# Four-rotor pizza delivery drone, 450 mm class

**Who needs it and why**
- An integrator fits out one pizza kitchen at a time for short delivery flights. It needs a pilot-flown quadcopter that takes the kitchen's own boxes and that its staff can repair on site.

**What it must do**
- Carry a 1 kg payload, with thrust of at least 1.5 times the all-up weight.
- Take a 0.4 kg boxed pizza 1.5 km and fly back on one charge, in still air.
- Hold position by itself and send the pilot a live forward view.
- Show nose from tail to the naked eye at 150 m.
- Let staff change the box and the battery without tools. The box must stay shut in flight.

**What it must fit**
- Box: corrugated card, 256 × 256 × 42 mm, with a steam vent 46 × 2.5 mm in the hinge wall, 3.5 mm below the lid's top.
- The customer's action camera, 64 × 44 × 32 mm, on its three-prong M5 mount.
- The site's 14.8 V battery chargers.
- A storage bay 650 × 650 mm and 380 mm high, ready to fly with a box on.

**Limits**
- 450 mm between diagonally opposite motors.
- At most 2 kg ready to fly, without payload.
- Dry weather, up to 40 °C. It lands on level paving, with or without a box.

**Business**
- 10 a year, built to order.
- Selling price €3,500, with parts and outside work below €1,800.
- The maker is a two-person drone workshop. It can spend at most €300 on tooling for any one part.

---

## What a loaded flight asks for

With an empty box and its strap, my tally of the pieces comes to about 1.81 kg, so I size the lift for 2.85 kg with the 1 kg payload, or 28 N. For a hard landing I take three times that weight, 84 N, possibly on one leg.

## Decisions

**1. The box hangs flat under the craft, hinge forward.** On top it would cover the GPS antenna and sit in the rotors' intake. A closed tray below would keep it shut, but a 256 mm square of 1 mm aluminium alone weighs 176 g. An open carrier holds only the edges. The box's corners still reach under the rotor discs, so I take a tenth off the thrust.

**2. Four 10 × 4.5 propellers, driven directly.** Neighbouring motors stand 318 mm apart, so the tips clear each other by 64 mm. At 12 inches only 13 mm would remain. At 8 inches and the same speed, thrust falls to (8/10)⁴ = 41%, about 20 N, which does not lift 28 N. The width over the discs is 318 + 254 = 572 mm. That fits the bay, so the arms need no folding joint.

**3. Motors of size 2216, 900 rpm per volt.** All four axes are alike but for their hand.
- Need: 7.8 N each in a loaded hover, about 0.12 N m at 7,600 rpm.
- Motor: 0.16 N m rated, 0.21 N m peak at 20 A. There is no reducer.
- Full thrust: an estimated 13.5 N each at 10,000 rpm. 4 × 13.5 × 0.9 = 49 N, or 1.7 times the weight.
- Bearings: the thrust passes through a circlip and a brass washer into the lower of two ball bearings.

**4. A four-cell, 5,200 mAh pack with air round it.** It holds 14.8 × 5.2 = 77 Wh. In a loaded hover it gives 33 A. Through 14 milliohms that is 15 W, which over 7.6 minutes warms 440 g by about 16 K. From 40 °C the pack reaches 56 °C, so its holder has side windows and corner guides instead of closed walls.

**5. Printed PA12 arms.** A mould is far over the €300 limit for 40 arms a year. Carbon tubes would be stiffer, but each needs a clamp and a motor plate. The arm has two rails, 4 mm thick and 12 mm deep, with a truss between them. At the rails' inner end, 139 mm from the motor, 13.5 N gives 1,880 N mm over 192 mm³, or 10 MPa, against about 45 MPa for sintered PA12. Fatigue, and the root at its 14 mm wire hole, are still to be worked out. The price is flex: the rails alone, which taper towards the motor, give about 7 mm there at full thrust.

**6. Two 1.6 mm FR4 plates, 35 mm apart, clamp the arms.** The lower one is also the power board, which saves a wiring harness. The upper one is a bare board from the same shop, so neither needs tooling.

**7. Legs that bow outward.** Each is 151 mm high. That leaves room for the battery, the action camera and 24 mm of air above the lid. Their soles stand in a bent aluminium carrier, which rests on the lid by four rubber feet.

**8. A clip in front, a hook behind, a strap below.** A tongue on a 0.5 mm spring-steel clip enters the steam vent. Two toes on a 2 mm aluminium hook carry the rear edge. The hook's pivot lies only 4 mm ahead of the box's rear face, so the weight has little lever to open it, and two M4 thumb screws clamp it. Clip and hook alone would drop the pizza if the card tore above the vent, so a 16 mm hook-and-loop strap runs over both rails of the carrier and under the box. It lies just behind the front legs, 30 mm ahead of the box's middle, where it would take 120 / 150 = 80% of a torn box's weight and the toes the rest. To unload, disarm, pull the battery plug so that no rotor can start near a hand, undo the box's strap, slacken the thumb screws, lift the craft by a leg, swing the hook up to its stop at 143° and draw the box rearward. A winch would release the box by itself, but adds a drive and mass that the brief does not ask for.

**9. GPS and compass on a mast.** The puck's underside is 83 mm above the top plate, away from the motor currents. A dowel, flats on the rod and two pegs fix the compass heading. The bay's height allows a mast at most 46 mm longer.

**10. A 70 mm ball under each motor, white in front and black behind.** At 150 m a ball spans 0.47 mrad, or 1.6 arc minutes; the eye resolves about one. The wall is 0.8 mm, so a ball weighs about 12 g. It snaps onto two sprung prongs and comes off for a motor change.

## How the pieces are made

- **Arms, legs, balls, battery holder, nose cover, cases:** sintered PA12, blasted, and dyed where they need colour. Arms and legs lie flat in the printer, so that the layers run along them. M2.5 threads in the arms and the holder are heat-set brass inserts.
- **Carrier, hook, camera tray, camera bracket:** laser-cut 5052 aluminium, bent where needed; all but the bracket are anodised.
- **Clip:** laser-cut stainless spring strip, formed over a mandrel.
- **Propeller adapters, spinner nuts, mast foot and cap:** turned aluminium. Clockwise rotors get left-hand threads, so that drag tightens the nut.
- **Plates and circuit boards:** ordered from a board shop.

## Bought parts

Motors, propellers, battery, forward camera, video transmitter, a receiver good for 2 km, connectors, straps, screws and rubber feet.

## Cables

- The pack feeds the bottom plate through an XT90 plug, which is the only hard disconnect. Four motors at 20 A draw about 81 A with the electronics; the plug is good for 90 A.
- A 30 A fuse protects each speed controller. The controllers are tied under the arms, in the rotors' wash.
- Signal leads drop through the top plate's rear slot.

## Order of assembly

1. Fit each arm with inserts, motor, speed controller and ball.
2. Solder the sockets to the bottom plate, then add legs and arms. Half of the leg screws also hold the arms.
3. Fit receiver, nose cover, forward camera and transmitter.
4. Fit the foam pads, then the battery holder with its camera tray.
5. Close the frame with the top plate and mast, then mount flight controller and GPS.
6. Add the action camera, the carrier with its clip, and the propellers.
7. Slide in the battery from the rear and close its strap. Load the box, fit the hook, close the strap under the box and only then, with the craft disarmed, plug the battery in, since that hand is between the rear rotors.

For service, the battery needs only its strap and plug undone.

## Check against the brief

| Target | Verdict |
|---|---|
| 450 mm class | Met: 2 × 225 mm |
| Bay 650 × 650 × 380 mm | Met without the parachute: 572 × 572 × 333 mm; its place, clear of the GPS antenna, to be checked |
| 2 kg without payload | About 1.81 kg by tally, 2.0 kg with a parachute of 0.19 kg; to be weighed |
| 1 kg payload, thrust 1.5 times weight | 1.7 by estimate, 49 / 30 = 1.6 with the parachute; to be tested |
| 1.5 km out and back | To be tested. About 310 W with a pizza (160 W ideal, with the lost tenth of thrust, at 52%); 77 Wh × 0.8 / 310 W = 12 min, or 3.6 km at 5 m/s; about 3.1 km with the parachute, so little over 3 km that the best cruising speed must be worked out |
| Position hold, live forward view | Equipped; to be tested, the picture out to 1.5 km |
| Nose from tail at 150 m | To be tested |
| Box and battery without tools | Met: thumb screws, straps and plug |
| Repair on site | Arms, legs and motors are screwed on; speed controllers are soldered, and need plugs if the buyer's staff cannot solder |
| Box stays shut | Held at both edges and by the strap from below; to be tested |
| Action camera, 14.8 V | Met: 64 × 44 × 32 mm on M5 prongs; 4 × 3.7 V |
| Box | The 44 mm tongue enters the 46 mm vent, but toes and rubber feet stand just 42 mm apart: play for the card's tolerance must be added |
| 40 °C | 56 °C pack by estimate, 58 °C at the 37 A that a loaded hover takes with the parachute; to be tested, and loaded flights cut short if it passes the usual 60 °C |
| Landing on paving | To be tested, at 3 × 30 = 90 N with the parachute |
| Price and tooling | Not costed, for which quotes are needed; served by printed parts, flat sheet, stock propellers and the power board as frame |

**Weak spots, all still open**
- With a box on, the craft lands on the box, its strap and the toes, which stand 2 mm below the box. If the card gives way, the carrier needs skids beside it.
- Without a box, the strap must be closed round the carrier, so that its end cannot reach a rotor, and the hook clamped up. Left down, it tilts the craft forward by about 9° (40 mm over 248 mm). The clip's tongue, 4 mm below the rubber feet, touches down first: it must spring back unbent, or be made to fold away.
- The front of the box hangs on a narrow strip of card above the vent. If it tears, only the strap keeps the pizza from falling: it is still to be tested with 2 kg over a torn vent, since 1 kg pulls 1.7 times as hard at full thrust. It is also one more thing to undo. Only its tension keeps it from creeping back along the rails, and behind the box's middle it would let a torn box tip out forward: it must be closed tight against the front legs, and the test must show that it stays there, or the rails get a stop. A box without a vent needs a knife cut.
- The arms' flex may trouble the gyroscope; if test flights show that, the rails must be deeper.
- Losing any one rotor brings the craft down, and the need to protect people below is missed. It takes a drop-tested parachute whose own trigger first stops the other rotors. Its canopy, its ejector, its trigger and a place clear of the rotors and the GPS antenna must still be worked out, with 0.19 kg to spend.

The model below has no parachute yet; its release waits for one, for the strap's test over a torn vent and for the other open points above.

design.py (build123d, millimetres) builds the pieces and their assembly, and ends with product, the parts list, where each made piece names the folder of its shop programs. Its other words: bodies: what moves as one, the first standing still; joins: how the copies of a body hold; joints: a tree, each at 0 in the pose drawn; after: joints that move first; holds_by: the pair that keeps a setting, or hand, or load; stops: copies that meet at the end of a range; cables: drawn only; order: each copy with the way it comes from, and how far; show: about six seconds of the product at work; comes_out: pulls right out; carries: the load of its use; yearly: how many are made in a year; spec: the ratings, loads, sizes and flows of such a product; drives: what moves each axis; tools: tool points with their payload; balances: it walks, flies, swims or balances. Part 1 of 3:

FILE: design.py
"""Pizza delivery quadcopter, 450 mm class. The nose points to -y; left and right are the craft's own."""
import math

from build123d import *


UP = (Align.CENTER, Align.CENTER, Align.MIN)
DOWN = (Align.CENTER, Align.CENTER, Align.MAX)
FLIP = Rot(180, 0, 0)

# Frame. Sizes along an arm count from the craft's centre.
MOTOR_R = 225
ARM_ANGLES = (-135, -45, 45, 135)  # front right, front left, rear left, rear right
DECK_Z = 200  # underside of the bottom plate
PLATE_T = 1.6
POST_H = 35
DECK_TOP = DECK_Z + PLATE_T
ARM_Z = DECK_TOP + POST_H
ROOF_Z = ARM_Z + PLATE_T
M25_CLEAR, M3_CLEAR = 2.7, 3.4
STUD_HOLE = 3  # for M3 self-clinching studs
TAP_CLEAR, TAP_PILOT, TAP_POCKET = 2.4, 1.8, 4.6  # for 2.2 mm tapping screws

# Arm; z = 0 is its top
ARM_ROOT, TONGUE_W, TONGUE_END, TONGUE_H = 34, 26, 56, 7
SHOULDER_X, SHOULDER_END, ARM_W = 60, 72, 32
WAIST_X, WAIST_W = 150, 25
PAD_D, PAD_BLEND, PAD_H = 38, 8.5, 7.5  # the flanks meet the motor pad at PAD_BLEND degrees
SEAT_D, SEAT_DEPTH, SEAT_FLOOR, SEAT_NOTCH = 33, 2, 4.5, (8, 9)  # the floor keeps the motor's screws short of its windings
RAIL_T, RAIL_H, RAIL_FROM, RAIL_TO = 4, 12, 86, 142
WEB_T, WEB_R, RIB_T = 3.5, 1.5, 1.6
TRUSS_X, BAY, BAYS = 82, 20, 6
SADDLES = (TRUSS_X + BAY, TRUSS_X + 2 * BAY)  # cross ribs that seat the speed controller
SADDLE_WIDTHS = (27, 25.2)  # of the arm there
POST_X, POST_Y, POST_D, POST_WEB = 66, 11, 8.4, (3, 13)
BOSS_X, BOSS_Y, BOSS_D = 40, 8, 7.4
WIRE_X, WIRE_D = 52, 14
INSERT_D, INSERT_L, INSERT_SEAT = 3.5, 4, 5
POST_HOLES = [(POST_X, POST_Y), (POST_X, -POST_Y)]
TOP_HOLES = POST_HOLES + [(BOSS_X, BOSS_Y), (BOSS_X, -BOSS_Y)]
NUT_HOLES = [(POST_X - POST_Y, 0), (POST_X + POST_Y, 0)]
FOOT_X, FOOT_H, FOOT_TOP_W, FOOT_TIP_W, FOOT_T = 212, 42, 32, 12, 3
FOOT_WINDOWS = ((8, 20.5, 19, 16), (27, 37, 10, 6))  # from, to, width above, width below
FOOT_NECK, NOTCH_PLAY = 18.4, 0.2  # between the two notches that the ball's wall snaps into
FOOT_SPLIT = 4  # parts the foot into two prongs, which spring inward as the ball goes on and are pinched to take it off

# Balls
BALL_D, BALL_WALL, BALL_DROP = 70, 0.8, 59
BALL_SLOT, BALL_SLOT_R = (3.4, 18.8), 0.5  # the foot's barbs reach 0.6 under its ends
POWDER_D, POWDER_X = 5, 8  # holes beside the slot that let the powder out

# Cable ties
TIE_W, TIE_T = 2.5, 1
LEG_TIE_X, LEG_TIE_SPAN = 99, 15.4  # the leg's middle and width at the transmitter
LEAD_TIE_X, LEAD_TIE_ARM = 178, (27.8, 9.5)  # round the motor's leads; the arm's width and height there

# Plates
CORNER_W = 32
TOP_CORNER, TOP_WAIST, TOP_WINDOW_D = 72, 47, 12
TOP_SLOT, TOP_SLOT_AT = (28, 6), 38
BOTTOM_CORNER, BOTTOM_WAIST = 84, 52
TONGUE_HALF, NOSE_Y, TAIL_Y = 30, -96, 92
FEED_X, FEED_Y, FEED_D = 44, 7, 2  # solder holes for a speed controller's leads, along its arm
XT_Y, XT_PITCH, XT_HOLE = 78, 11, 5.5  # XT90, on top of the tail and out of the pack's way
PH_PITCH, PH_HOLE = 2, 0.8  # JST PH
DECK_SOCKETS = [(-10, -44), (10, -44), (0, 44)]  # camera, transmitter, flight controller

# Legs; x counts from the craft's centre, z = 0 is the top
LEG_Y = POST_X * math.sin(math.radians(45))
LEG_HOLE = POST_Y * math.sin(math.radians(45))
LEG_H, LEG_T, LEG_SHOULDER_R = 151, 10, 5
LEG_FLANGE, LEG_FLANGE_T = (27, 25), 3
SOLE_X, SOLE_W, SOLE_CHAMFER = 98, 12, 2  # the sole stands in the carrier's rail
SPOT_FACE = (6.5, 1)  # under the head of the carrier's bolt
LEG_OUTER = [(106, -115), (106, -72), (102, -40), (85, 0)]  # ends of the line and of the tangent arcs that rise from the sole
LEG_INNER = [(SOLE_X - SOLE_W / 2, -130), (90.5, -80), (84, -41), (46, -LEG_FLANGE_T)]
LEG_WINDOWS = [(81, -18, 8, 5, 30), (89.5, -33, 14, 8, 23), (95, -54, 17, 7.5, 10), (98, -79, 19, 7, 3), (99, -103, 19, 6.5, 0), (98.5, -124, 13, 5, 0)]  # x, z, length, width, lean

# Motor 2216; z = 0 is its mounting face
MOTOR_D, MOTOR_H, MOTOR_BASE_H = 27.9, 29, 4.5
MOTOR_HOLES = [(r * math.cos(math.radians(a)), r * math.sin(math.radians(a))) for r, a in ((8, 45), (9.5, 135), (8, 225), (9.5, 315))]  # M3 on 16 and 19
SHAFT_D, SHAFT_TOP = 3.17, MOTOR_H + 3.5
BEARING_D, BEARING_H, BEARING_Z = 7.94, 3.57, (2, 19.4)  # R2-5ZZ
TUBE_D, STATOR_D, STACK_Z, STACK_H, TEETH, POLES = 10, 22, 7, 16, 12, 14
BELL_Z, BELL_TOP, BELL_WALL, AIR_GAP = 5, 24, 1, 0.3

# Propeller adapter, bolted to the bell; z = 0 is its underside
FLANGE_D, FLANGE_T, NECK_D, NECK_H = 19, 2.5, 10, 5.5
STUD_D, STUD_PITCH, THREAD_FROM, ADAPTER_H = 5, 0.8, 10.5, 19
PILOT_D, PILOT_L, FLANGE_PCD, FLANGE_HOLE_D = 3.2, 4.5, 14.5, 2.2
NUT_D, NUT_H, NUT_BARREL, NUT_TIP_D = 10.5, 19, 6, 3
NUT_TAP_L, NUT_DRILL_L, TOMMY_Z, TOMMY_D = 8, 9.5, 13, 2

# Propeller 10 x 4.5, a stock size; z = 0 is the hub's underside
PROP_R, PROP_PITCH, HUB_D, HUB_H, HUB_BORE = 127, 114, 13, 7, 5.1
BLADE_EDGE, BLADE_STEEPEST = 0.9, 26  # blunt edges
BLADE = [(4, 8.5, 3.6), (10, 10, 3.4), (18, 14, 3), (28, 20, 2.7), (40, 26, 2.4), (53, 29, 2.2), (66, 28.5, 2), (79, 26.5, 1.8), (92, 23, 1.6),
         (104, 19, 1.4), (114, 14.5, 1.3), (121, 10.5, 1.2), (125, 7, 1.1), (PROP_R, 3.5, 1.1)]  # radius, width in plan, thickness
PROP_ANGLES = (-12, 38, 70, 52)
SPINS = (1, -1, 1, -1)  # 1 is anticlockwise from above

# Speed controller
ESC_X, ESC_L, ESC_W = 118, 36, 22
ESC_BELOW, ESC_ABOVE, SLEEVE_T = 3.5, 6.5, 0.5
FET_X, FET_SIZE, PHASE_YS = 10, (6, 5, 1), (-7, 0, 7)
PHASE_X, PHASE_D = 15.8, 1.8
SUPPLY_X, SUPPLY_Y = -15.4, 8.2
CAP_D, CAP_L, CAP_X, CAP_Y, CAP_HOLE = 10, 12.5, -16.3, 2.5, 0.9
SIGNAL_HOLES, SIGNAL_D = [(-11.5 + 2 * k, 9.4) for k in range(2)], 0.8
SPREADER, SPREADER_T = (27, 19), 2
BULLET_X, BULLET_L, BULLET_D = 145, 20, 4.6

# Flight controller
CASE, CASE_R, CASE_WALL, CASE_SPLIT, CASE_H, CASE_TAPER = (46, 62), 5, 1.5, 4.8, 13.6, 1.5
CASE_TAPE, FC_BOARD_Z, FC_PLAY = 2, 4, 0.2
SEAM = 0.4  # between the rims of a case, so that its screws clamp the board
CASE_SCREWS = [(x, y) for x in (-16.5, 16.5) for y in (-24.5, 24.5)]
POST_FLOOR, SCREW_POST_D, SCREW_BOSS_D = 1.6, 7, 4.6
PIN_PITCH, PIN_HOLE, HEADER_Y, CHANNELS = 2.54, 1, 21, 6
CHANNEL_XS = [(k - (CHANNELS - 1) / 2) * PIN_PITCH for k in range(CHANNELS)]
HEADER_H, SERVO_PLUG_H, PH_TOP = 2.5, 14, 8
SERVO_PIN, PH_PIN, XT_PIN, CONTACT_GRIP = 0.64, 0.5, 4.5, 0.04
GPS_SOCKET, USB_W = (-5, -22), 11.5
CASE_PEGS, CASE_PEG_D, CASE_PEG_HOLE = [(0, 25), (7, -25)], 2.4, 3  # they set the gyro's heading, and stand free of the plate so that the tape still damps

# GPS; z = 0 is the puck's underside
MAST_D, MAST_L, MAST_BORE = 4, 66, 4.1
MAST_FOOT_D, MAST_FOOT_T, MAST_SOCKET_D, MAST_FOOT_H, MAST_DEPTH = 18, 2.5, 8, 19, 8
MAST_TAP_L, MAST_DRILL_L = 6.5, 8
MAST_CAP_D, MAST_CAP_T, MAST_STEM_D, MAST_CAP_H, PUCK_TAPE = 28, 2, 7, 13, 1
# The compass takes its heading from the top plate by a dowel in the foot, set screws on the rod's flats and two pegs under the puck
DOWEL_D, DOWEL_L, DOWEL_X, DOWEL_SEAT, DOWEL_HOLE = 2, 4, 6.5, 1.98, 2.1
MAST_FLAT, MAST_FLAT_L, SET_SCREW_D, SET_SCREW_L = 1.6, 7, 2, 2  # the flats lie MAST_FLAT from the axis
PEG_CIRCLE_R, PEG_ANGLES, PEG_D, PEG_HOLE, PUCK_TAPE_D = 11.5, (30, 150), 2, 2.2, 20
PUCK_D, PUCK_SPLIT, PUCK_H, PUCK_WALL, PUCK_BASE_EDGE, PUCK_LID_EDGE = 48, 6.1, 12, 1.5, 2.5, 4.8
GPS_BOARD_D, GPS_BOARD_Z, GPS_BOARD_T, PUCK_SCREW_R = 42, 4.5, 1, 17.3
PUCK_POCKET = 2.1  # for the screw heads
PATCH, PATCH_FEED = (25, 4), (0, -2)
GPS_LEADS = [((k - 2.5) * PH_PITCH, 15.5) for k in range(6)]

# Nose
COVER_Y, COVER_WALL, COVER_FULLNESS, COVER_PLAY = -66, 1.5, 2.4, 0.3
# The cover's sections, from the dome's rear to the snout's tip, which hangs over the plate's edge: y, half width, underside, top
COVER = [(-49, 12, -2, 14), (-51, 19, -8, 21), (-55, 23, -12, 26.5), (-61, 25.5, -14, 29.5), (-68, 26, -14, 30), (-75, 25.5, -13, 28.5), (-81, 24, -12, 25.5), (-86, 22, -10, 21),
         (-90, 19.5, -9, 16), (-94, 18, -8, 12), (-99, 17.5, -8, 10), (-103, 16, -7, 8), (-106, 13, -5, 5.5), (-107, 10, -3, 3)]
NOSE_PILOT_L = 7
NOSE_SCREWS = [(-9, -85.5), (9, -85.5)]
RECEIVER = (34, 16, 8)
NOSE_CAMERA, NOSE_CAMERA_Y, NOSE_CAMERA_DROP = (30, 22, 26), -84, 17.5
NOSE_FACE, NOSE_LENS_AT, NOSE_LENS_D = (26, 23), (5, 1), 7
BRACKET_T, BRACKET_W, BRACKET_H, BRACKET_CORNER, BEND_R = 1.5, 20, 29, 4, 1.5
TRANSMITTER, TRANSMITTER_Z = (19, 7, 22), 93

# Battery and its holder
PACK, PACK_Z = (43, 107, 47), 144  # its cells lie flat, one on another
HOLDER_W, HOLDER_L, HOLDER_Z, HOLDER_SHOULDER, HOLDER_CROWN_W = 75, 114, 141, 186, 62
HOLDER_WALL, HOLDER_EDGE, FLOOR_W = 1.2, 2.5, 10
PACK_FRONT, PACK_R, PACK_PLAY, GUIDE_W = -46, 3, 0.8, 8  # the pack slides in four corner guides, with air all round it
PACK_SWELL = 5  # room over the pack, whose cells swell with heat and age
PACK_PAD, PACK_PAD_Y = 25, 28  # two foam pads under the bottom plate hold the pack down
FRAME_T, FRAME_RIM, FRAME_YS = 1.5, 4, (-12, 12, 50)  # frames that carry the guides
WINDOW_H, WINDOW_Y = 26, 26  # both sides are open at the front and at the rear, for air and fingers
PACK_END, PACK_MIDDLE = PACK_FRONT + PACK[1], PACK_Z - HOLDER_Z + PACK[2] / 2
HOLDER_BOSS_D, HOLDER_BOSS_H = 7.5, 7
HOLDER_SCREWS = [(x, y) for x in (-27, 27) for y in FRAME_YS[:2]]  # down through the bottom plate
TRAY_SCREWS = [(x, y) for x in (-32, 32) for y in (-38, 38)]  # up through the camera tray
VENT_D, VENT_Z = 5, 160
STRAP_W, STRAP_T, STRAP_PLAY = 16, 1, 0.3
STRAP_SLOT, STRAP_BRIDGE = (3, STRAP_W + 2), 6  # the strap turns round the bridge between two slots
SLOT_PITCH = STRAP_BRIDGE + STRAP_SLOT[0]
END_STRAP_Y, END_SLOT_Y = PACK_END + STRAP_T - STRAP_SLOT[0] / 2, 43  # its slots in the bottom plate and in the tray

# Action camera
TRAY, TRAY_T, TRAY_X = 100, 1, 7
ACTION_Y, MOUNT_D, MOUNT_T, MOUNT_SCREW_Y, PIVOT_DROP = -5, 37, 6, 12, 15.5
PRONG_T, PRONG_R = 3, 7.5  # three-prong action camera mount, M5
ACTION, ACTION_DROP, SCREEN, ACTION_LENS_D = (64, 32, 44), 9.5, (40, 28), 20

# Box, 10 inch, one folded blank. It hangs hinge forward, by the steam vent in its hinge wall on the clip's tongue and by its rear edge on the hook's two toes
BOX, BOX_H, CARD, CARD_PLAY = 256, 42, 1.5, 0.5
FLAP_L, FLAP_SPLAY, FLAP_CORNER = 33, 4, 6  # the lid's side flaps hang outside the walls, and stand off by FLAP_SPLAY degrees
TUCK_L, TAB_L = 28, 30  # the lid's tuck and the walls' corner tabs
SCORE_W, SCORE_DEPTH, RELIEF_X, RELIEF = 0.6, 0.3, 57, (36, 7)
BOX_SLOT, BOX_SLOT_DROP = (46, 2.5), 3.5  # the steam vent, behind the clip

# Carrier: two angle rails under the legs and a bar across their front ends. It lies on the lid by four rubber feet, on which the craft also stands without a box
CARRIER_T, CARRIER_BEND, UPSTAND_H, LOBE_R = 2, 2, 10, 6.5
SKID_OUT, SKID_END, BAR_FRONT, BAR_ROOT, BAR_HALF = 105, 106, -90, -76, 76
BEAK, GUSSET_X, CARRIER_R = (32, 18), 112, 4  # the beak props the clip; the rails widen at the corners, where their upstands end
RUBBER_D, RUBBER_TIP_D, RUBBER_H, RUBBER_AT = 10, 8.4, 3, (99.5, 83)
CARRIER_Z = CARRIER_T + BOX_H + RUBBER_H
SKID_X = SOLE_X - SOLE_W / 2  # where an upstand bears on the legs
EYE_Z = CARRIER_Z + UPSTAND_H  # of the legs' bolts and the hook's pivot
BOX_STRAP_Y = -30  # ahead of the box's middle, and behind the front legs, which the strap cannot pass

# Box hook: two toes on one bar. It swings up between the rails' rear ends, and two thumb screws clamp it shut or open
HOOK_X, HOOK_W, TOE_L, TOE_R = 66, 42, 12.5, 3
HOOK_NECK, HOOK_FLARE_Z = 10, 6
HOOK_LEAN, HOOK_OPEN, EAR_L = 5, 143, 7  # it leans back, so that its pivot lies over the box's edge and the box's weight does not open it
CLINCH_HOLE, PIVOT_HOLE, WAVE_T = 5.4, 4.2, 0.5  # for an M4 self-clinching nut, thumb screw and wave washer
THUMB_D, THUMB_L, THUMB_COLLAR, THUMB_HEAD, THUMB_H, THUMB_KNURLS = 4, 8, 8, (16, 3.5), 9.5, 46  # DIN 464

# Box clip, a leaf that turns down round the box's front top edge; its tongue reaches back through the vent and under the lid
CLIP_W, CLIP_T, CLIP_BEND = 70, 0.5, 2
CLIP_STEM_W, CLIP_FLARE, CLIP_TAIL, CLIP_R = 28, (-114, -125), 6, 3
CLIP_STUDS = [(x, -RUBBER_AT[1]) for x in (-7, 7)]
CLIP_TONGUE, CLIP_TIP_W = (44, 14), 36


def polar(r, angle, y=0):
    """The point r along and y beside a ray at that angle."""
    c, s = math.cos(math.radians(angle)), math.sin(math.radians(angle))
    return (r * c - y * s, r * s + y * c)


def on_arms(points):
    return [polar(x, angle, y) for angle in ARM_ANGLES for x, y in points]


def row(at, count, pitch=PH_PITCH):
    return [(at[0] + (k - (count - 1) / 2) * pitch, at[1]) for k in range(count)]


def facing_down(z):
    return Plane((0, 0, z), x_dir=(1, 0, 0), z_dir=(0, 0, -1))


def slope(height, angle):
    return height * math.tan(math.radians(angle))


def boss_roots(edges, z, d):
    """The circles in which bosses of about that diameter stand on a floor at z."""
    return [e for e in edges.filter_by(GeomType.CIRCLE) if e.is_closed and abs(e.arc_center.Z - z) < 0.01 and abs(2 * e.radius - d) < 0.3]


def folded(start, heading, thick, radius, *runs):
    """The section of a bent strip. Its inside face leaves start at that heading; runs are lengths, with the angle of a left turn between each two."""
    with BuildSketch() as section:
        with BuildLine():
            ends = []
            for out in (0, thick):
                first = point = Vector(start) + Vector(polar(out, heading - 90))
                way = Vector(polar(1, heading))
                for k, run in enumerate(runs):
                    if run:
                        edge = JernArc(point, way, radius + out, run) if k % 2 else Line(point, point + way * run)
                        point, way = edge @ 1, edge % 1
                ends.append((first, point))
            for pair in zip(*ends):
                Line(*pair)
        make_face()
    return section.sketch


def drill_point(d):
    return slope(d / 2, 31)


# ---------------------------------------------------------------- frame

def arm_plan(inset=0.0):
    blend = (MOTOR_R + polar(PAD_D / 2, 90 + PAD_BLEND)[0], polar(PAD_D / 2, 90 + PAD_BLEND)[1])
    with BuildSketch() as plan:
        with BuildLine():
            for side in (1, -1):
                Polyline((ARM_ROOT, 0), (ARM_ROOT, side * TONGUE_W / 2), (TONGUE_END, side * TONGUE_W / 2), (SHOULDER_X, side * ARM_W / 2), (SHOULDER_END, side * ARM_W / 2))
                ThreePointArc((SHOULDER_END, side * ARM_W / 2), (WAIST_X, side * WAIST_W / 2), (blend[0], side * blend[1]))
            ThreePointArc(blend, (MOTOR_R + PAD_D / 2, 0), (blend[0], -blend[1]))
        make_face()
        fillet([v for v in plan.vertices() if v.X < ARM_ROOT + 1 and abs(v.Y) > 1], 5)
        if inset:
            offset(amount=-inset, kind=Kind.INTERSECTION)
    return plan.sketch


def truss_windows():
    """The triangles between the spine, the diagonals and the cross ribs."""
    inside = arm_plan(RAIL_T)
    with BuildSketch() as web:
        add(inside)
        with Locations((TRUSS_X, 0)):
            Rectangle(FOOT_X - FOOT_T - TRUSS_X, 2 * PAD_D, align=(Align.MIN, Align.CENTER), mode=Mode.INTERSECT)
            Rectangle((BAYS - 0.5) * BAY, RIB_T, align=(Align.MIN, Align.CENTER), mode=Mode.SUBTRACT)
        with Locations((MOTOR_R, 0)):
            Circle(PAD_D / 2 + 0.3, mode=Mode.SUBTRACT)
        for bay in range(BAYS):
            with Locations((TRUSS_X + (bay + 0.5) * BAY, 0)):
                for lean in (50, -50):
                    Rectangle(2 * BAY, RIB_T, rotation=lean, mode=Mode.SUBTRACT)
        with Locations(*[(x, 0) for x in SADDLES]):
            Rectangle(TIE_W, ARM_W, mode=Mode.SUBTRACT)
    windows = []
    for face in web.faces():
        if face.area > 12:
            with BuildSketch() as window:
                add(face)
                offset(amount=-0.6, kind=Kind.INTERSECTION)
                offset(amount=0.6)
            windows += window.faces()
    return windows


def foot_notches():
    """They follow the ball's wall, and leave a barb under it and a shoulder over it."""
    with BuildSketch(Plane.YZ.offset(FOOT_X)) as notches:
        with Locations((0, -BALL_DROP)):
            Circle(BALL_D / 2 + NOTCH_PLAY)
            Circle(BALL_D / 2 - BALL_WALL - NOTCH_PLAY, mode=Mode.SUBTRACT)
            Rectangle(FOOT_NECK + 6, BALL_D, align=(Align.CENTER, Align.MIN), mode=Mode.INTERSECT)
            Rectangle(FOOT_NECK, 2 * BALL_D, mode=Mode.SUBTRACT)
    return notches.sketch


def foot_windows():
    with BuildSketch(Plane.YZ.offset(FOOT_X)) as windows:
        for top, bottom, above, below in FOOT_WINDOWS:
            Polygon((-below / 2, -bottom), (below / 2, -bottom), (above / 2, -top), (-above / 2, -top), align=None)
        fillet(windows.vertices(), 1.5)
        with Locations((0, -FOOT_WINDOWS[0][1])):
            Rectangle(FOOT_SPLIT, FOOT_H, align=(Align.CENTER, Align.MAX))
    return windows.sketch


def make_arm():
    plan, inside, windows = arm_plan(), arm_plan(RAIL_T), truss_windows()
    eyes, notches = foot_windows(), foot_notches()
    seat_under = SEAT_DEPTH + SEAT_FLOOR
    # Root and motor pad are hollow from below; between them the truss has the rails' full depth
    with BuildPart() as hollow:
        with BuildSketch(Plane.XY.offset(-WEB_T)):
            add(inside)
            Rectangle(2 * FOOT_X, 2 * PAD_D, mode=Mode.SUBTRACT)
            with Locations((TRUSS_X - RIB_T, 0)):
                for start, width in ((ARM_ROOT, TONGUE_W), (SHOULDER_X, ARM_W - 1)):
                    RectangleRounded(TRUSS_X - RIB_T - start - RAIL_T, width - 2 * RAIL_T, 2 * WEB_R, align=(Align.MAX, Align.CENTER))
        extrude(amount=-POST_H)
        fillet(hollow.solids().sort_by(Axis.X)[0].faces().sort_by(Axis.Z)[-1].edges(), WEB_R)
    with BuildPart() as arm:
        with BuildSketch():
            add(plan)
        extrude(amount=-POST_H)
        fillet(arm.faces().sort_by(Axis.Z)[-1].edges(), 0.8)
        add(hollow.part, mode=Mode.SUBTRACT)
        # The rails sweep down to the post and taper toward the motor
        with BuildSketch(Plane.XZ):
            with BuildLine():
                Polyline((RAIL_TO, -RAIL_H), (RAIL_FROM, -RAIL_H))
                RadiusArc((RAIL_FROM, -RAIL_H), (POST_X + 5.5, -24), -15)
                Polyline((POST_X + 5.5, -24), (POST_X + 2.5, -POST_H - 1), (POST_X - 2.5, -POST_H - 1), (POST_X - 5, -TONGUE_H), (0, -TONGUE_H), (0, -2 * POST_H),
                         (2 * MOTOR_R, -2 * POST_H), (2 * MOTOR_R, -PAD_H), (MOTOR_R - PAD_D / 2, -PAD_H), (RAIL_TO, -RAIL_H))
            make_face()
        extrude(amount=PAD_D, both=True, mode=Mode.SUBTRACT)
        for window in windows:
            extrude(window, amount=POST_H, dir=(0, 0, -1), mode=Mode.SUBTRACT)
        # Post: two columns and a web, with a window for the leads
        with BuildSketch(facing_down(-1)):
            with Locations(*POST_HOLES):
                Circle(POST_D / 2)
        extrude(amount=POST_H - 1)
        with BuildSketch(facing_down(-1)):
            with Locations((POST_X, 0)):
                Rectangle(POST_WEB[0], 2 * POST_Y)
        extrude(amount=POST_WEB[1] - 1)
        with BuildSketch(facing_down(-1)):
            with Locations(*TOP_HOLES[2:]):
                Circle(BOSS_D / 2)
        extrude(amount=TONGUE_H - 1.5)
        with Locations((WIRE_X, 0, 0)):
            Hole(WIRE_D / 2)
        with Locations(*TOP_HOLES):
            CounterBoreHole(M25_CLEAR / 2, INSERT_D / 2, INSERT_SEAT)
        with Locations(*[(x, y, -POST_H) for x, y in POST_HOLES]):
            Cylinder(INSERT_D / 2, INSERT_SEAT, align=UP, mode=Mode.SUBTRACT)
        # Motor pad: a sunk seat with a notch for the leads and three vents
        with BuildSketch(facing_down(-1)):
            with Locations((MOTOR_R, 0)):
                Circle(PAD_D / 2 - 0.5)
        extrude(amount=seat_under - 1)
        with BuildSketch(Plane.XY.offset(-SEAT_DEPTH)):
            with Locations((MOTOR_R, 0)):
                Circle(SEAT_D / 2)
            with Locations((MOTOR_R - PAD_D / 2, 0)):
                Rectangle(*SEAT_NOTCH)
        extrude(amount=SEAT_DEPTH, mode=Mode.SUBTRACT)
        with BuildSketch(Plane.XY.offset(-seat_under)):
            with Locations((MOTOR_R, 0)):
                Circle(4)
                with Locations(*MOTOR_HOLES):
                    Circle(M3_CLEAR / 2)
                with Locations((0, 11.5), (0, -11.5), (11.5, 0)):
                    Circle(2.7)
        extrude(amount=SEAT_FLOOR, mode=Mode.SUBTRACT)
        # Foot: two sprung prongs, whose taper leads the ball over their barbs
        with BuildSketch(Plane.YZ.offset(FOOT_X)):
            Polygon((-FOOT_TIP_W / 2, -FOOT_H), (FOOT_TIP_W / 2, -FOOT_H), (FOOT_TOP_W / 2, 0.5 - WEB_T), (-FOOT_TOP_W / 2, 0.5 - WEB_T), align=None)
        extrude(amount=FOOT_T / 2, both=True)
        fillet(arm.edges().group_by(Axis.Z)[0].filter_by(Axis.X), 3)
        extrude(eyes, amount=FOOT_T, both=True, mode=Mode.SUBTRACT)
        extrude(notches, amount=FOOT_T, both=True, mode=Mode.SUBTRACT)
    return arm.part


def star_plan(corner, waist):
    """A corner at each arm, and hollow sides between them."""
    with BuildSketch() as plan:
        with BuildLine():
            for angle in ARM_ANGLES:
                Line(polar(corner, angle, -CORNER_W / 2), polar(corner, angle, CORNER_W / 2))
                ThreePointArc(polar(corner, angle, CORNER_W / 2), polar(waist, angle + 45), polar(corner, angle + 90, -CORNER_W / 2))
        make_face()
        fillet(plan.vertices(), 3)
    return plan.sketch


def top_plate_plan():
    star = star_plan(TOP_CORNER, TOP_WAIST)
    with BuildSketch() as plan:
        add(star)
        with PolarLocations(TOP_SLOT_AT, 4):
            SlotOverall(*TOP_SLOT, rotation=90, mode=Mode.SUBTRACT)
        with Locations(*[polar(WIRE_X, angle) for angle in ARM_ANGLES[1:]]):
            Circle(TOP_WINDOW_D / 2, mode=Mode.SUBTRACT)
    return plan.sketch


MAST_AT = polar(WIRE_X, ARM_ANGLES[0])
DOWEL_AT = (MAST_AT[0] + DOWEL_X, MAST_AT[1])


def make_top_plate():
    plan = top_plate_plan()
    with BuildPart() as plate:
        extrude(plan, amount=PLATE_T, dir=(0, 0, 1))
        for d, places in ((M25_CLEAR, on_arms(TOP_HOLES)), (M3_CLEAR, [MAST_AT]), (DOWEL_HOLE, [DOWEL_AT]), (CASE_PEG_HOLE, CASE_PEGS)):
            with Locations(*places):
                Hole(d / 2)
    return plate.part


def bottom_plate_plan():
    star = star_plan(BOTTOM_CORNER, BOTTOM_WAIST)
    with BuildSketch() as plan:
        add(star)
        with Locations((0, (NOSE_Y + TAIL_Y) / 2)):
            RectangleRounded(2 * TONGUE_HALF, TAIL_Y - NOSE_Y, 12)
        fillet([v for v in plan.vertices() if abs(abs(v.X) - TONGUE_HALF) < 0.1 and abs(v.Y) < 65], 3)
        with Locations((0, END_STRAP_Y), (0, END_STRAP_Y + SLOT_PITCH)):
            SlotOverall(*STRAP_SLOT[::-1], mode=Mode.SUBTRACT)
    return plan.sketch


def make_bottom_plate():
    """Also the power board."""
    plan = bottom_plate_plan()
    with BuildPart() as plate:
        extrude(plan, amount=PLATE_T, dir=(0, 0, 1))
        for d, places in ((M25_CLEAR, on_arms(POST_HOLES + NUT_HOLES) + HOLDER_SCREWS), (TAP_CLEAR, NOSE_SCREWS), (FEED_D, on_arms([(FEED_X, FEED_Y), (FEED_X, -FEED_Y)])),
                          (XT_HOLE, row((0, XT_Y), 2, XT_PITCH)), (PH_HOLE, [pin for at in DECK_SOCKETS for pin in row(at, 3)])):
            with Locations(*places):
                Hole(d / 2)
    return plate.part


LEG_HOLES = [(LEG_Y + x, y) for x in (-LEG_HOLE, LEG_HOLE) for y in (-LEG_HOLE, LEG_HOLE)]


def make_leg():
    with BuildPart() as leg:
        with BuildSketch(Plane.XZ) as profile:
            with BuildLine():
                for side, ends in ((1, LEG_OUTER), (-1, LEG_INNER)):
                    edge = Line((SOLE_X + side * SOLE_W / 2, -LEG_H), ends[0])
                    for end in ends[1:]:
                        edge = TangentArc(edge @ 1, end, tangent=edge % 1)
                Line((SOLE_X - SOLE_W / 2, -LEG_H), (SOLE_X + SOLE_W / 2, -LEG_H))
                Polyline(LEG_INNER[-1], (LEG_INNER[-1][0], 0), LEG_OUTER[-1])
            make_face()
            fillet(profile.vertices().group_by(Axis.Y)[-1].sort_by(Axis.X)[-1], LEG_SHOULDER_R)
            chamfer(profile.vertices().group_by(Axis.Y)[0], SOLE_CHAMFER)
            for x, z, length, width, lean in LEG_WINDOWS:
                with Locations((x, z)):
                    RectangleRounded(width, length, 0.4 * width, rotation=lean, mode=Mode.SUBTRACT)
        extrude(amount=LEG_T / 2, both=True)
        with BuildSketch():
            with Locations((LEG_Y, 0)):
                RectangleRounded(*LEG_FLANGE, 2)
        extrude(amount=-LEG_FLANGE_T)
        with Locations(*LEG_HOLES):
            Hole(M25_CLEAR / 2, LEG_FLANGE_T)
        with Locations(Plane.YZ.offset(SOLE_X + SOLE_W / 2 + SPOT_FACE[1])), Locations((0, EYE_Z - DECK_Z)):
            CounterBoreHole(M3_CLEAR / 2, SPOT_FACE[0] / 2, SPOT_FACE[1], 2 * SOLE_W)
    return leg.part


def make_ball():
    with BuildPart() as ball:
        Sphere(BALL_D / 2, rotation=(0, 0, 45))
        Sphere(BALL_D / 2 - BALL_WALL, rotation=(0, 0, 45), mode=Mode.SUBTRACT)
        with BuildSketch():
            RectangleRounded(*BALL_SLOT, BALL_SLOT_R)
            with Locations((POWDER_X, 0), (-POWDER_X, 0)):
                Circle(POWDER_D / 2)
        extrude(amount=BALL_D, mode=Mode.SUBTRACT)
    return ball.part


# ---------------------------------------------------------------- motor, a bought unit

def make_motor_base():
    with BuildPart() as base:
        Cylinder(MOTOR_D / 2 - 0.2, MOTOR_BASE_H, align=UP)
        chamfer(base.edges().group_by(Axis.Z)[0], 1)
        Cylinder(TUBE_D / 2, STACK_Z + STACK_H, align=UP)
        Hole(BEARING_D / 2 - 0.8)
        Cylinder(BEARING_D / 2, BEARING_Z[0] + BEARING_H, align=UP, mode=Mode.SUBTRACT)
        with Locations((0, 0, BEARING_Z[1])):
            Cylinder(BEARING_D / 2, 2 * BEARING_H, align=UP, mode=Mode.SUBTRACT)
        with BuildSketch():
            with Locations(*MOTOR_HOLES):
                Circle(1.5)
            with PolarLocations(9, 4):
                SlotOverall(6.5, 4, rotation=90)
        extrude(amount=MOTOR_BASE_H, mode=Mode.SUBTRACT)
    return base.part


def stator_plan():
    with BuildSketch() as plan:
        Circle(STATOR_D / 2)
        Circle(STATOR_D / 2 - 0.8, mode=Mode.SUBTRACT)
        with PolarLocations(STATOR_D / 2, TEETH, 180 / TEETH):
            Rectangle(3, 1.4, mode=Mode.SUBTRACT)
        Circle(TUBE_D / 2 + 1.3)
        with PolarLocations(8.3, TEETH):
            Rectangle(4.6, 1.8)
        Circle(TUBE_D / 2, mode=Mode.SUBTRACT)
    return plan.sketch


def make_motor_stator():
    plan = stator_plan()
    with BuildPart() as stator:
        extrude(plan, amount=STACK_H, dir=(0, 0, 1))
    return stator.part


def make_motor_windings():
    plan = stator_plan()
    with BuildPart() as coils:
        with BuildSketch(Plane.XY.offset(-1.4)):
            with PolarLocations(8.2, TEETH):
                Polygon((-1.7, -1.55), (1.7, -2.3), (1.7, 2.3), (-1.7, 1.55), align=None)
        extrude(amount=STACK_H + 2.6)
        with BuildSketch(Plane.XY.offset(-1.8)):
            Circle(8.5)
            Circle(7, mode=Mode.SUBTRACT)
        extrude(amount=0.8)  # the leads that join the coils
        extrude(plan, amount=STACK_H, dir=(0, 0, 1), mode=Mode.SUBTRACT)
    return coils.part


def ring(bore, d, height):
    with BuildPart() as piece:
        Cylinder(d / 2, height, align=UP)
        Hole(bore / 2)
    return piece.part


def make_motor_bearing():
    with BuildPart() as bearing:
        Cylinder(BEARING_D / 2, BEARING_H, align=UP)
        Hole(SHAFT_D / 2 + 0.015)
        with BuildSketch(Plane.XY, Plane.XY.offset(BEARING_H)):
            Circle(BEARING_D / 2 - 0.7)
            Circle(SHAFT_D / 2 + 0.7, mode=Mode.SUBTRACT)
        extrude(amount=0.2, both=True, mode=Mode.SUBTRACT)  # shields
    return bearing.part


def make_motor_washer():
    return ring(3.2, 4.6, 0.45)


def make_motor_circlip():
    with BuildPart() as clip:
        with BuildSketch():
            Circle(3)
            Circle(1.15, mode=Mode.SUBTRACT)
            Polygon((0, -0.6), (4, -2.4), (4, 2.4), (0, 0.6), align=None, mode=Mode.SUBTRACT)
        extrude(amount=0.6)
    return clip.part


CIRCLIP_Z = 0.9


def make_motor_shaft():
    with BuildPart() as shaft:
        with Locations((0, 0, 0.2)):
            Cylinder(SHAFT_D / 2, SHAFT_TOP - 0.2, align=UP)
        chamfer(shaft.edges().filter_by(GeomType.CIRCLE), 0.3)
        with BuildSketch(Plane.XY.offset(CIRCLIP_Z)):
            Circle(SHAFT_D)
            Circle(1.15, mode=Mode.SUBTRACT)
        extrude(amount=0.62, mode=Mode.SUBTRACT)
    return shaft.part


def make_motor_bell():
    with BuildPart() as bell:
        with BuildSketch(Plane.XY.offset(BELL_Z)):
            Circle(MOTOR_D / 2)
            Circle(MOTOR_D / 2 - BELL_WALL, mode=Mode.SUBTRACT)
        extrude(amount=BELL_TOP - BELL_Z)
    return bell.part


def make_motor_magnets():
    with BuildPart() as magnets:
        with BuildSketch():
            Circle(MOTOR_D / 2 - BELL_WALL)
            Circle(STATOR_D / 2 + AIR_GAP, mode=Mode.SUBTRACT)
            with PolarLocations(STATOR_D / 2 + 0.7, POLES):
                Rectangle(2, 1.2, mode=Mode.SUBTRACT)
        extrude(amount=STACK_H)
    return magnets.part


FLANGE_HOLES = [polar(FLANGE_PCD / 2, angle) for angle in (0, 120, 240)]
CAP_UNDER = BELL_TOP + 1.2


def make_motor_cap():
    r, hub_z = MOTOR_D / 2, BEARING_Z[1] + BEARING_H + 0.03
    with BuildPart() as cap:
        with BuildSketch(Plane.XZ):
            Polygon((SHAFT_D / 2, hub_z), (2.3, hub_z), (2.3, BELL_TOP), (4, CAP_UNDER), (r - 3, CAP_UNDER), (r - 2, BELL_TOP + 0.5), (r - 2, BELL_TOP - 0.8), (r - BELL_WALL, BELL_TOP - 0.8), (r - BELL_WALL, BELL_TOP),
                    (r, BELL_TOP), (r, BELL_TOP + 1.2), (FLANGE_D / 2, MOTOR_H), (SHAFT_D / 2, MOTOR_H), align=None)
        revolve(axis=Axis.Z)
        with Locations(*FLANGE_HOLES):
            Hole(1)
        with BuildSketch(Plane.XY.offset(MOTOR_H)):
            for angle in (25, 145, 265):
                SlotArc(CenterArc((0, 0), 9.6, angle, 70, mode=Mode.PRIVATE), 3.6)  # vents
        extrude(amount=BELL_TOP - MOTOR_H, mode=Mode.SUBTRACT)
    return cap.part


# ---------------------------------------------------------------- propeller and its adapter

def make_prop_adapter():
    """The motor's shaft centres it, and its stud carries the propeller."""
    with BuildPart() as adapter:
        with BuildSketch(Plane.XZ) as section:
            Polygon((PILOT_D / 2 + 0.3, 0), (FLANGE_D / 2, 0), (FLANGE_D / 2, FLANGE_T - 0.3), (FLANGE_D / 2 - 0.3, FLANGE_T), (NECK_D / 2, FLANGE_T), (NECK_D / 2, NECK_H), (STUD_D / 2, NECK_H),
                    (STUD_D / 2, ADAPTER_H - 0.6), (STUD_D / 2 - 0.6, ADAPTER_H), (0, ADAPTER_H), (0, PILOT_L + drill_point(PILOT_D)), (PILOT_D / 2, PILOT_L), (PILOT_D / 2, 0.3), align=None)
            fillet([v for v in section.vertices() if (round(v.X, 2), round(v.Y, 2)) in ((NECK_D / 2, FLANGE_T), (STUD_D / 2, NECK_H))], 0.2)
        revolve(axis=Axis.Z)
        with Locations(*FLANGE_HOLES):
            Hole(FLANGE_HOLE_D / 2)
    return adapter.part


def nut_ogive():
    """Radius of the arc that leaves the barrel on a tangent and ends at the tip."""
    step, length = (NUT_D - NUT_TIP_D) / 2, NUT_H - NUT_BARREL
    return (step ** 2 + length ** 2) / (2 * step)


def make_spinner_nut():
    core = STUD_D - STUD_PITCH
    with BuildPart() as nut:
        with BuildSketch(Plane.XZ):
            with BuildLine():
                Polyline((NUT_TIP_D / 2, NUT_H), (0, NUT_H), (0, NUT_DRILL_L + drill_point(core)), (core / 2, NUT_DRILL_L), (core / 2, NUT_TAP_L), (STUD_D / 2, NUT_TAP_L), (STUD_D / 2, 0),
                         (NUT_D / 2, 0), (NUT_D / 2, NUT_BARREL))
                RadiusArc((NUT_D / 2, NUT_BARREL), (NUT_TIP_D / 2, NUT_H), -nut_ogive())
            make_face()
        revolve(axis=Axis.Z)
        with Locations(Plane.YZ), Locations((0, TOMMY_Z)):
            Hole(TOMMY_D / 2)  # for a tommy bar
    return nut.part


def blade_point(station, u, face=0):
    """A point of a blade's section, u from the leading edge (0) to the trailing edge (1): on its back (1), its camber line (0) or its underside (-1)."""
    r, width, thick = station
    angle = min(math.degrees(math.atan(PROP_PITCH / (2 * math.pi * r))), BLADE_STEEPEST * min(r / 20, 1))
    y = width * (0.42 - u)
    camber = 0.14 * width * u * (1 - u) * min(r / 28, 1)
    fullness = math.sin(math.pi * u ** 0.7)
    return Vector(r, y, HUB_H / 2 + slope(y, angle) + camber + face * (BLADE_EDGE + (thick - BLADE_EDGE) * fullness) / 2)


BLADE_STEPS = (0, 0.06, 0.16, 0.3, 0.5, 0.7, 0.86, 1)


def make_propeller_ccw():
    with BuildPart() as propeller:
        for station in BLADE:
            back, under = ([tuple(blade_point(station, u, face))[1:] for u in BLADE_STEPS] for face in (1, -1))
            with BuildSketch(Plane.YZ.offset(station[0])):
                with BuildLine():
                    Spline(*back)
                    Line(back[-1], under[-1])
                    Spline(*under[::-1])
                    Line(under[0], back[0])
                make_face()
        blade = loft()
        add(blade, rotation=(0, 0, 180))
        with BuildSketch(Plane.XY.offset(HUB_H / 2)):
            Circle(HUB_D / 2)
        extrude(amount=HUB_H / 2, both=True, taper=2)
        Hole(HUB_BORE / 2, 2 * HUB_H)
        chamfer([e for e in propeller.edges().filter_by(GeomType.CIRCLE) if abs(e.radius - HUB_BORE / 2) < 0.01], 0.4)
    return propeller.part


def make_propeller_cw():
    other_hand = make_propeller_ccw()
    with BuildPart() as propeller:
        add(other_hand)
        mirror(about=Plane.XZ, mode=Mode.REPLACE)
    return propeller.part


# ---------------------------------------------------------------- speed controller

def make_esc_board():
    with BuildPart() as board:
        with BuildSketch():
            RectangleRounded(ESC_L, ESC_W, 1)
        extrude(amount=PLATE_T)
        for d, places in ((PHASE_D, [(PHASE_X, y) for y in PHASE_YS]), (FEED_D, [(SUPPLY_X, SUPPLY_Y), (SUPPLY_X, -SUPPLY_Y)]), (CAP_HOLE, [(CAP_X, CAP_Y), (CAP_X, -CAP_Y)]), (SIGNAL_D, SIGNAL_HOLES)):
            with Locations(*places):
                Hole(d / 2)
    return board.part


def slab(length, width, height, corner=0.5):
    with BuildPart() as piece:
        with BuildSketch():
            RectangleRounded(length, width, corner)
        extrude(amount=height)
    return piece.part


def make_mosfet():
    return slab(*FET_SIZE, 0.2)


def make_esc_capacitor():
    """It lies beyond the board's end, with its leads bent down into the board."""
    end, lead_z = -ESC_L / 2 - 0.5, PLATE_T + 0.8
    with BuildPart() as capacitor:
        with BuildSketch(Plane.YZ.offset(end)):
            with Locations((0, (ESC_ABOVE - ESC_BELOW) / 2)):
                Circle(CAP_D / 2)
        extrude(amount=-CAP_L)
        fillet(capacitor.edges().filter_by(GeomType.CIRCLE), 0.6)
        for y in (CAP_Y, -CAP_Y):
            with Locations((CAP_X + 0.3, y, lead_z)):
                Box(3, 0.6, 0.6, align=(Align.MAX, Align.CENTER, Align.CENTER))
            with Locations((CAP_X, y, lead_z)):
                Box(0.6, 0.6, lead_z + 0.8, align=DOWN)
    return capacitor.part


def make_thermal_pad():
    """As pressed over the transistors."""
    with BuildPart() as pad:
        Box(*SPREADER, ESC_BELOW - SPREADER_T, align=DOWN)
        with Locations(*[(FET_X, y) for y in PHASE_YS]):
            Box(*FET_SIZE, align=DOWN, mode=Mode.SUBTRACT)
    return pad.part


def make_heat_spreader():
    return slab(*SPREADER, SPREADER_T, 1.5)


def make_esc_sleeve():
    """Shrunk on, and drawn in at the motor end."""
    middle, height = (ESC_ABOVE - ESC_BELOW) / 2, ESC_ABOVE + ESC_BELOW
    start, shoulder, end = -ESC_L / 2 - CAP_L, SPREADER[0] / 2 + 0.5, ESC_L / 2 + 3
    with BuildPart() as sleeve:
        for skin, mode in ((SLEEVE_T, Mode.ADD), (0, Mode.SUBTRACT)):
            for x, high in ((start, height), (shoulder, height), (end, height - 4)):
                with BuildSketch(Plane.YZ.offset(x)):
                    with Locations((0, middle)):
                        RectangleRounded(ESC_W + 2 * skin, high + 2 * skin, 1.5 + skin)
            loft(ruled=True, mode=mode)
    return sleeve.part


def make_bullet_plug():
    """Pin and socket, mated, in their shrink sleeves."""
    with BuildPart() as plug:
        with BuildSketch(Plane.YZ):
            Circle(BULLET_D / 2)
        extrude(amount=BULLET_L)
        chamfer(plug.edges().filter_by(GeomType.CIRCLE), 0.9)
    return plug.part


def cable_tie(loop, head):
    """A tie drawn tight round the corners of loop (in y and z), with its head at head."""
    with BuildPart() as tie:
        with BuildSketch(Plane.YZ):
            inside = Polygon(*loop, align=None)
            offset(amount=TIE_T)
            add(inside, mode=Mode.SUBTRACT)
        extrude(amount=TIE_W / 2, both=True)
        with Locations((0, *head)):
            Box(4.6, 4.4, 3.6)
    return tie.part


ESC_Z = -RAIL_H - SLEEVE_T - ESC_ABOVE  # under the arm's top


def esc_tie(arm_width):
    arm, sleeve, low = arm_width / 2, ESC_W / 2 + SLEEVE_T, ESC_Z - ESC_BELOW - SLEEVE_T
    return cable_tie([(-arm, 0), (-arm, -RAIL_H), (-sleeve, low + 1.1), (1.1 - sleeve, low), (sleeve - 1.1, low), (sleeve, low + 1.1), (arm, -RAIL_H), (arm, 0)], (9, 1.9))


def make_inner_esc_tie():
    return esc_tie(SADDLE_WIDTHS[0])


def make_outer_esc_tie():
    return esc_tie(SADDLE_WIDTHS[1])


def make_lead_tie():
    half, high, low = LEAD_TIE_ARM[0] / 2, LEAD_TIE_ARM[1], ESC_Z
    return cable_tie([(-half, 0), (-half, -high), (PHASE_YS[0], low), (PHASE_YS[-1], low), (half, -high), (half, 0)], (9, 1.9))


def make_leg_tie():
    half, front = TRANSMITTER[0] / 2, -LEG_T / 2 - TRANSMITTER[1]
    return cable_tie([(-half, front), (half, front), (half, -LEG_T / 2), (LEG_TIE_SPAN / 2, LEG_T / 2), (-LEG_TIE_SPAN / 2, LEG_T / 2), (-half, -LEG_T / 2)], (half + 2.3, front + 3))


# ---------------------------------------------------------------- flight controller

def case_body(height, wall=0.0):
    """Half of the case from its rim at z = 0 up, or with wall the room in it."""
    with BuildPart() as body:
        with BuildSketch():
            RectangleRounded(CASE[0] - 2 * wall, CASE[1] - 2 * wall, CASE_R - wall)
        extrude(amount=height - wall, taper=CASE_TAPER)
        fillet(body.faces().sort_by(Axis.Z)[-1].edges(), 2.2 - wall)
    return body.part


def peg(d, length):
    with BuildPart() as pin:
        Cylinder(d / 2, length, align=UP)
        chamfer(pin.edges().group_by(Axis.Z)[-1], 0.3)
    return pin.part


def make_controller_tray():
    """Lies rim down."""
    outside, room = case_body(CASE_SPLIT), case_body(CASE_SPLIT, CASE_WALL)
    seat, pin = CASE_SPLIT - FC_BOARD_Z, peg(CASE_PEG_D, CASE_TAPE + PLATE_T)
    with BuildPart() as tray:
        add(outside)
        add(room, mode=Mode.SUBTRACT)
        with BuildSketch(facing_down(CASE_SPLIT - 1)):
            with Locations(*CASE_SCREWS):
                Circle(SCREW_POST_D / 2)
        extrude(amount=CASE_SPLIT - 1 - seat)
        fillet(boss_roots(tray.edges(), CASE_SPLIT - CASE_WALL, SCREW_POST_D), 0.4)
        with Locations(*[(x, y, CASE_SPLIT) for x, y in CASE_SCREWS]):
            CounterBoreHole(TAP_CLEAR / 2, TAP_POCKET / 2, FC_BOARD_Z - POST_FLOOR)
        with Locations((CASE[0] / 2, 0)):
            Box(4 * CASE_WALL, USB_W, 1.4, align=UP, mode=Mode.SUBTRACT)
        with Locations(*[(x, -y, CASE_SPLIT) for x, y in CASE_PEGS]):
            add(pin)
    return tray.part


LID_Z = CASE_SPLIT + SEAM
LID_H = CASE_H - LID_Z
FC_BOARD_TOP = FC_BOARD_Z + PLATE_T
BUZZER_AT, LAMP_AT = (-13, 9), (14, -13)


def make_controller_lid():
    outside, room = case_body(LID_H), case_body(LID_H, CASE_WALL)
    seat = FC_BOARD_TOP - LID_Z
    with BuildPart() as lid:
        add(outside)
        add(room, mode=Mode.SUBTRACT)
        with BuildSketch(facing_down(LID_H - 1)):
            with Locations(*CASE_SCREWS):
                Circle(SCREW_BOSS_D / 2)
        extrude(amount=LID_H - 1 - seat)
        fillet(boss_roots(lid.edges(), LID_H - CASE_WALL, SCREW_BOSS_D), 0.5)
        with BuildSketch(Plane.XY.offset(seat)):
            with Locations(*CASE_SCREWS):
                Circle(TAP_PILOT / 2)
        extrude(amount=LID_H - CASE_WALL - seat, mode=Mode.SUBTRACT)
        with BuildSketch(Plane.XY.offset(LID_H)):
            with Locations((0, HEADER_Y)):
                RectangleRounded(CHANNELS * PIN_PITCH + 0.8, 3 * PIN_PITCH + 0.8, 0.4)
            with Locations(*[(x, HEADER_Y + 1.5 * PIN_PITCH + 0.4) for x in CHANNEL_XS]):
                Rectangle(1.2, 2)  # keyways for the plugs
            with Locations(GPS_SOCKET):
                RectangleRounded(15, 5.6, 0.6)
            with Locations(BUZZER_AT), GridLocations(0, 3.5, 1, 3):
                SlotOverall(8, 1.6)
            with Locations(LAMP_AT):
                Circle(1.5)
        extrude(amount=-CASE_WALL, mode=Mode.SUBTRACT)
        with BuildSketch(Plane.YZ.offset(CASE[0] / 2 - 2 * CASE_WALL)):
            Trapezoid(USB_W, 5.6, 87, align=(Align.CENTER, Align.MIN))
        extrude(amount=3 * CASE_WALL, mode=Mode.SUBTRACT)
    return lid.part


HEADER_PINS = [(x, HEADER_Y + k * PIN_PITCH) for x in CHANNEL_XS for k in (-1, 0, 1)]


def controller_board_plan():
    inset = CASE_WALL + FC_PLAY
    with BuildSketch() as plan:
        RectangleRounded(CASE[0] - 2 * inset, CASE[1] - 2 * inset, CASE_R - inset)
    return plan.sketch


def make_controller_board():
    plan = controller_board_plan()
    with BuildPart() as board:
        extrude(plan, amount=PLATE_T)
        for d, places in ((TAP_CLEAR, CASE_SCREWS), (PIN_HOLE, HEADER_PINS), (PH_HOLE, row(GPS_SOCKET, 6))):
            with Locations(*places):
                Hole(d / 2)
    return board.part


def make_controller_tape():
    return slab(24, 40, CASE_TAPE, 2)


def make_servo_header():
    with BuildPart() as header:
        Box(CHANNELS * PIN_PITCH, 3 * PIN_PITCH, HEADER_H, align=UP)
        with Locations((0, 0, -3)), GridLocations(PIN_PITCH, PIN_PITCH, CHANNELS, 3):
            Box(SERVO_PIN, SERVO_PIN, 11.5, align=UP)
    return header.part

def make_servo_plug():
    with BuildPart() as plug:
        Box(PIN_PITCH - 0.04, 3 * PIN_PITCH, SERVO_PLUG_H, align=UP)
        with Locations((0, 1.5 * PIN_PITCH)):
            Box(0.8, 2, 9, align=UP)  # key
        with GridLocations(0, PIN_PITCH, 1, 3):
            Box(SERVO_PIN - CONTACT_GRIP, SERVO_PIN - CONTACT_GRIP, 7, align=UP, mode=Mode.SUBTRACT)
    return plug.part


def ph_socket(poles):
    """JST PH, top entry."""
    length = poles * PH_PITCH + 1.9
    with BuildPart() as socket:
        Box(length, 4.5, 6, align=UP)
        with Locations((0, 0, 1.5)):
            Box(length - 1.2, 3.3, 6, align=UP, mode=Mode.SUBTRACT)
            Box(length - 4, 3, 6, align=(Align.CENTER, Align.MIN, Align.MIN), mode=Mode.SUBTRACT)  # keyway
        with Locations(*[(x, y, -3) for x, y in row((0, 0), poles)]):
            Box(PH_PIN, PH_PIN, 8, align=UP)
    return socket.part


def ph_plug(poles):
    length = poles * PH_PITCH + 1.9
    with BuildPart() as plug:
        with Locations((0, 0, 1.5)):
            Box(length - 1.3, 3.2, 5, align=UP)
            Box(length - 4.2, 2.2, 5, align=(Align.CENTER, Align.MIN, Align.MIN))  # key
        with Locations((0, 0, PH_TOP)):
            Box(length - 0.1, 4.4, 1.8, align=DOWN)
        with Locations(*row((0, 0), poles)):
            Box(PH_PIN - CONTACT_GRIP, PH_PIN - CONTACT_GRIP, 5.5, align=UP, mode=Mode.SUBTRACT)
    return plug.part


# ---------------------------------------------------------------- GPS

def make_mast_foot():
    core = 2.5
    with BuildPart() as foot:
        with BuildSketch(Plane.XZ):
            Polygon((1.5, 0), (MAST_FOOT_D / 2, 0), (MAST_FOOT_D / 2, MAST_FOOT_T - 0.5), (MAST_FOOT_D / 2 - 0.5, MAST_FOOT_T), (MAST_SOCKET_D / 2 + 1, MAST_FOOT_T), (MAST_SOCKET_D / 2, MAST_FOOT_T + 1),
                    (MAST_SOCKET_D / 2, MAST_FOOT_H - 0.5), (MAST_SOCKET_D / 2 - 0.5, MAST_FOOT_H), (MAST_BORE / 2 + 0.3, MAST_FOOT_H), (MAST_BORE / 2, MAST_FOOT_H - 0.3), (MAST_BORE / 2, MAST_FOOT_H - MAST_DEPTH),
                    (0, MAST_FOOT_H - MAST_DEPTH - drill_point(MAST_BORE)), (0, MAST_DRILL_L + drill_point(core)), (core / 2, MAST_DRILL_L), (core / 2, MAST_TAP_L), (1.5, MAST_TAP_L), align=None)
        revolve(axis=Axis.Z)
        with Locations((DOWEL_X, 0)):
            Hole(DOWEL_SEAT / 2)
        with BuildSketch(Plane.YZ):
            with Locations((0, MAST_FOOT_H - MAST_DEPTH / 2)):
                Circle(SET_SCREW_D / 2)
        extrude(amount=MAST_SOCKET_D, mode=Mode.SUBTRACT)
    return foot.part


def make_mast():
    with BuildPart() as rod:
        Cylinder(MAST_D / 2, MAST_L, align=UP)
        with Locations((MAST_FLAT, 0, 0), (MAST_FLAT, 0, MAST_L)):
            Box(MAST_D, MAST_D, 2 * MAST_FLAT_L, align=(Align.MIN, Align.CENTER, Align.CENTER), mode=Mode.SUBTRACT)
    return rod.part


PEGS = [polar(PEG_CIRCLE_R, angle) for angle in PEG_ANGLES]


def make_mast_cap():
    """Lies disc down."""
    with BuildPart() as cap:
        with BuildSketch(Plane.XZ):
            Polygon((0, 0), (MAST_CAP_D / 2, 0), (MAST_CAP_D / 2, MAST_CAP_T - 0.5), (MAST_CAP_D / 2 - 0.5, MAST_CAP_T), (MAST_STEM_D / 2 + 1, MAST_CAP_T), (MAST_STEM_D / 2, MAST_CAP_T + 1),
                    (MAST_STEM_D / 2, MAST_CAP_H - 0.5), (MAST_STEM_D / 2 - 0.5, MAST_CAP_H), (MAST_BORE / 2 + 0.3, MAST_CAP_H), (MAST_BORE / 2, MAST_CAP_H - 0.3), (MAST_BORE / 2, MAST_CAP_H - MAST_DEPTH),
                    (0, MAST_CAP_H - MAST_DEPTH - drill_point(MAST_BORE)), align=None)
        revolve(axis=Axis.Z)
        with Locations(*PEGS):
            Hole(PEG_HOLE / 2)
        with BuildSketch(Plane.YZ):
            with Locations((0, MAST_CAP_H - MAST_DEPTH / 2)):
                Circle(SET_SCREW_D / 2)
        extrude(amount=MAST_STEM_D, mode=Mode.SUBTRACT)
    return cap.part


def make_puck_tape():
    with BuildPart() as tape:
        Cylinder(PUCK_TAPE_D / 2, PUCK_TAPE, align=UP)
    return tape.part


PUCK_SCREWS = [(PUCK_SCREW_R, 0), (-PUCK_SCREW_R, 0)]
PUCK_LEAD = (0, 18.5)
PUCK_LID_H = PUCK_H - PUCK_SPLIT - SEAM


def puck_body(height, edge, wall=0.0):
    """Half of the puck from its rim at z = 0 up, or with wall the room in it."""
    with BuildPart() as body:
        with BuildSketch():
            Circle(PUCK_D / 2 - wall)
        extrude(amount=height - wall, taper=2)
        fillet(body.edges().group_by(Axis.Z)[-1], edge - wall)
    return body.part


def make_gps_base():
    """Lies rim down."""
    outside, room = puck_body(PUCK_SPLIT, PUCK_BASE_EDGE), puck_body(PUCK_SPLIT, PUCK_BASE_EDGE, PUCK_WALL)
    pin = peg(PEG_D, PUCK_TAPE + MAST_CAP_T)
    with BuildPart() as base:
        add(outside)
        add(room, mode=Mode.SUBTRACT)
        with BuildSketch(facing_down(PUCK_SPLIT - 1)):
            with Locations(*PUCK_SCREWS):
                Circle(SCREW_POST_D / 2)
        extrude(amount=GPS_BOARD_Z - 1)
        fillet(boss_roots(base.edges(), PUCK_SPLIT - PUCK_WALL, SCREW_POST_D), 0.4)
        with Locations(*[(x, y, PUCK_SPLIT) for x, y in PUCK_SCREWS]):
            CounterBoreHole(TAP_CLEAR / 2, TAP_POCKET / 2, PUCK_POCKET)
        with Locations((PUCK_LEAD[0], -PUCK_LEAD[1])):
            Hole(1.6)
        with Locations(*[(x, y, PUCK_SPLIT) for x, y in PEGS]):
            add(pin)
    return base.part


def make_gps_lid():
    outside, room = puck_body(PUCK_LID_H, PUCK_LID_EDGE), puck_body(PUCK_LID_H, PUCK_LID_EDGE, PUCK_WALL)
    lip = PUCK_D / 2 - PUCK_WALL - 0.15
    with BuildPart() as lid:
        add(outside)
        add(room, mode=Mode.SUBTRACT)
        with BuildSketch(Plane.XZ):
            Polygon((lip - 1, -0.9), (lip, -0.9), (lip, 0), (lip + 0.6, 0), (lip + 0.3, 1.8), (lip - 1.1, 3.3), align=None)  # pilot into the base
        revolve(axis=Axis.Z)
        with BuildSketch(facing_down(PUCK_LID_H - 1)):
            with Locations(*PUCK_SCREWS):
                Circle(SCREW_BOSS_D / 2)
        extrude(amount=PUCK_H - 1 - GPS_BOARD_Z - GPS_BOARD_T)
        with Locations(*[(x, y, PUCK_LID_H - PUCK_WALL) for x, y in PUCK_SCREWS]):
            Cylinder(TAP_PILOT / 2, PUCK_H, align=DOWN, mode=Mode.SUBTRACT)
    return lid.part


def make_gps_board():
    with BuildPart() as board:
        Cylinder(GPS_BOARD_D / 2, GPS_BOARD_T, align=UP)
        for d, places in ((TAP_CLEAR, PUCK_SCREWS), (PIN_HOLE, [PATCH_FEED]), (SIGNAL_D, GPS_LEADS)):
            with Locations(*places):
                Hole(d / 2)
    return board.part
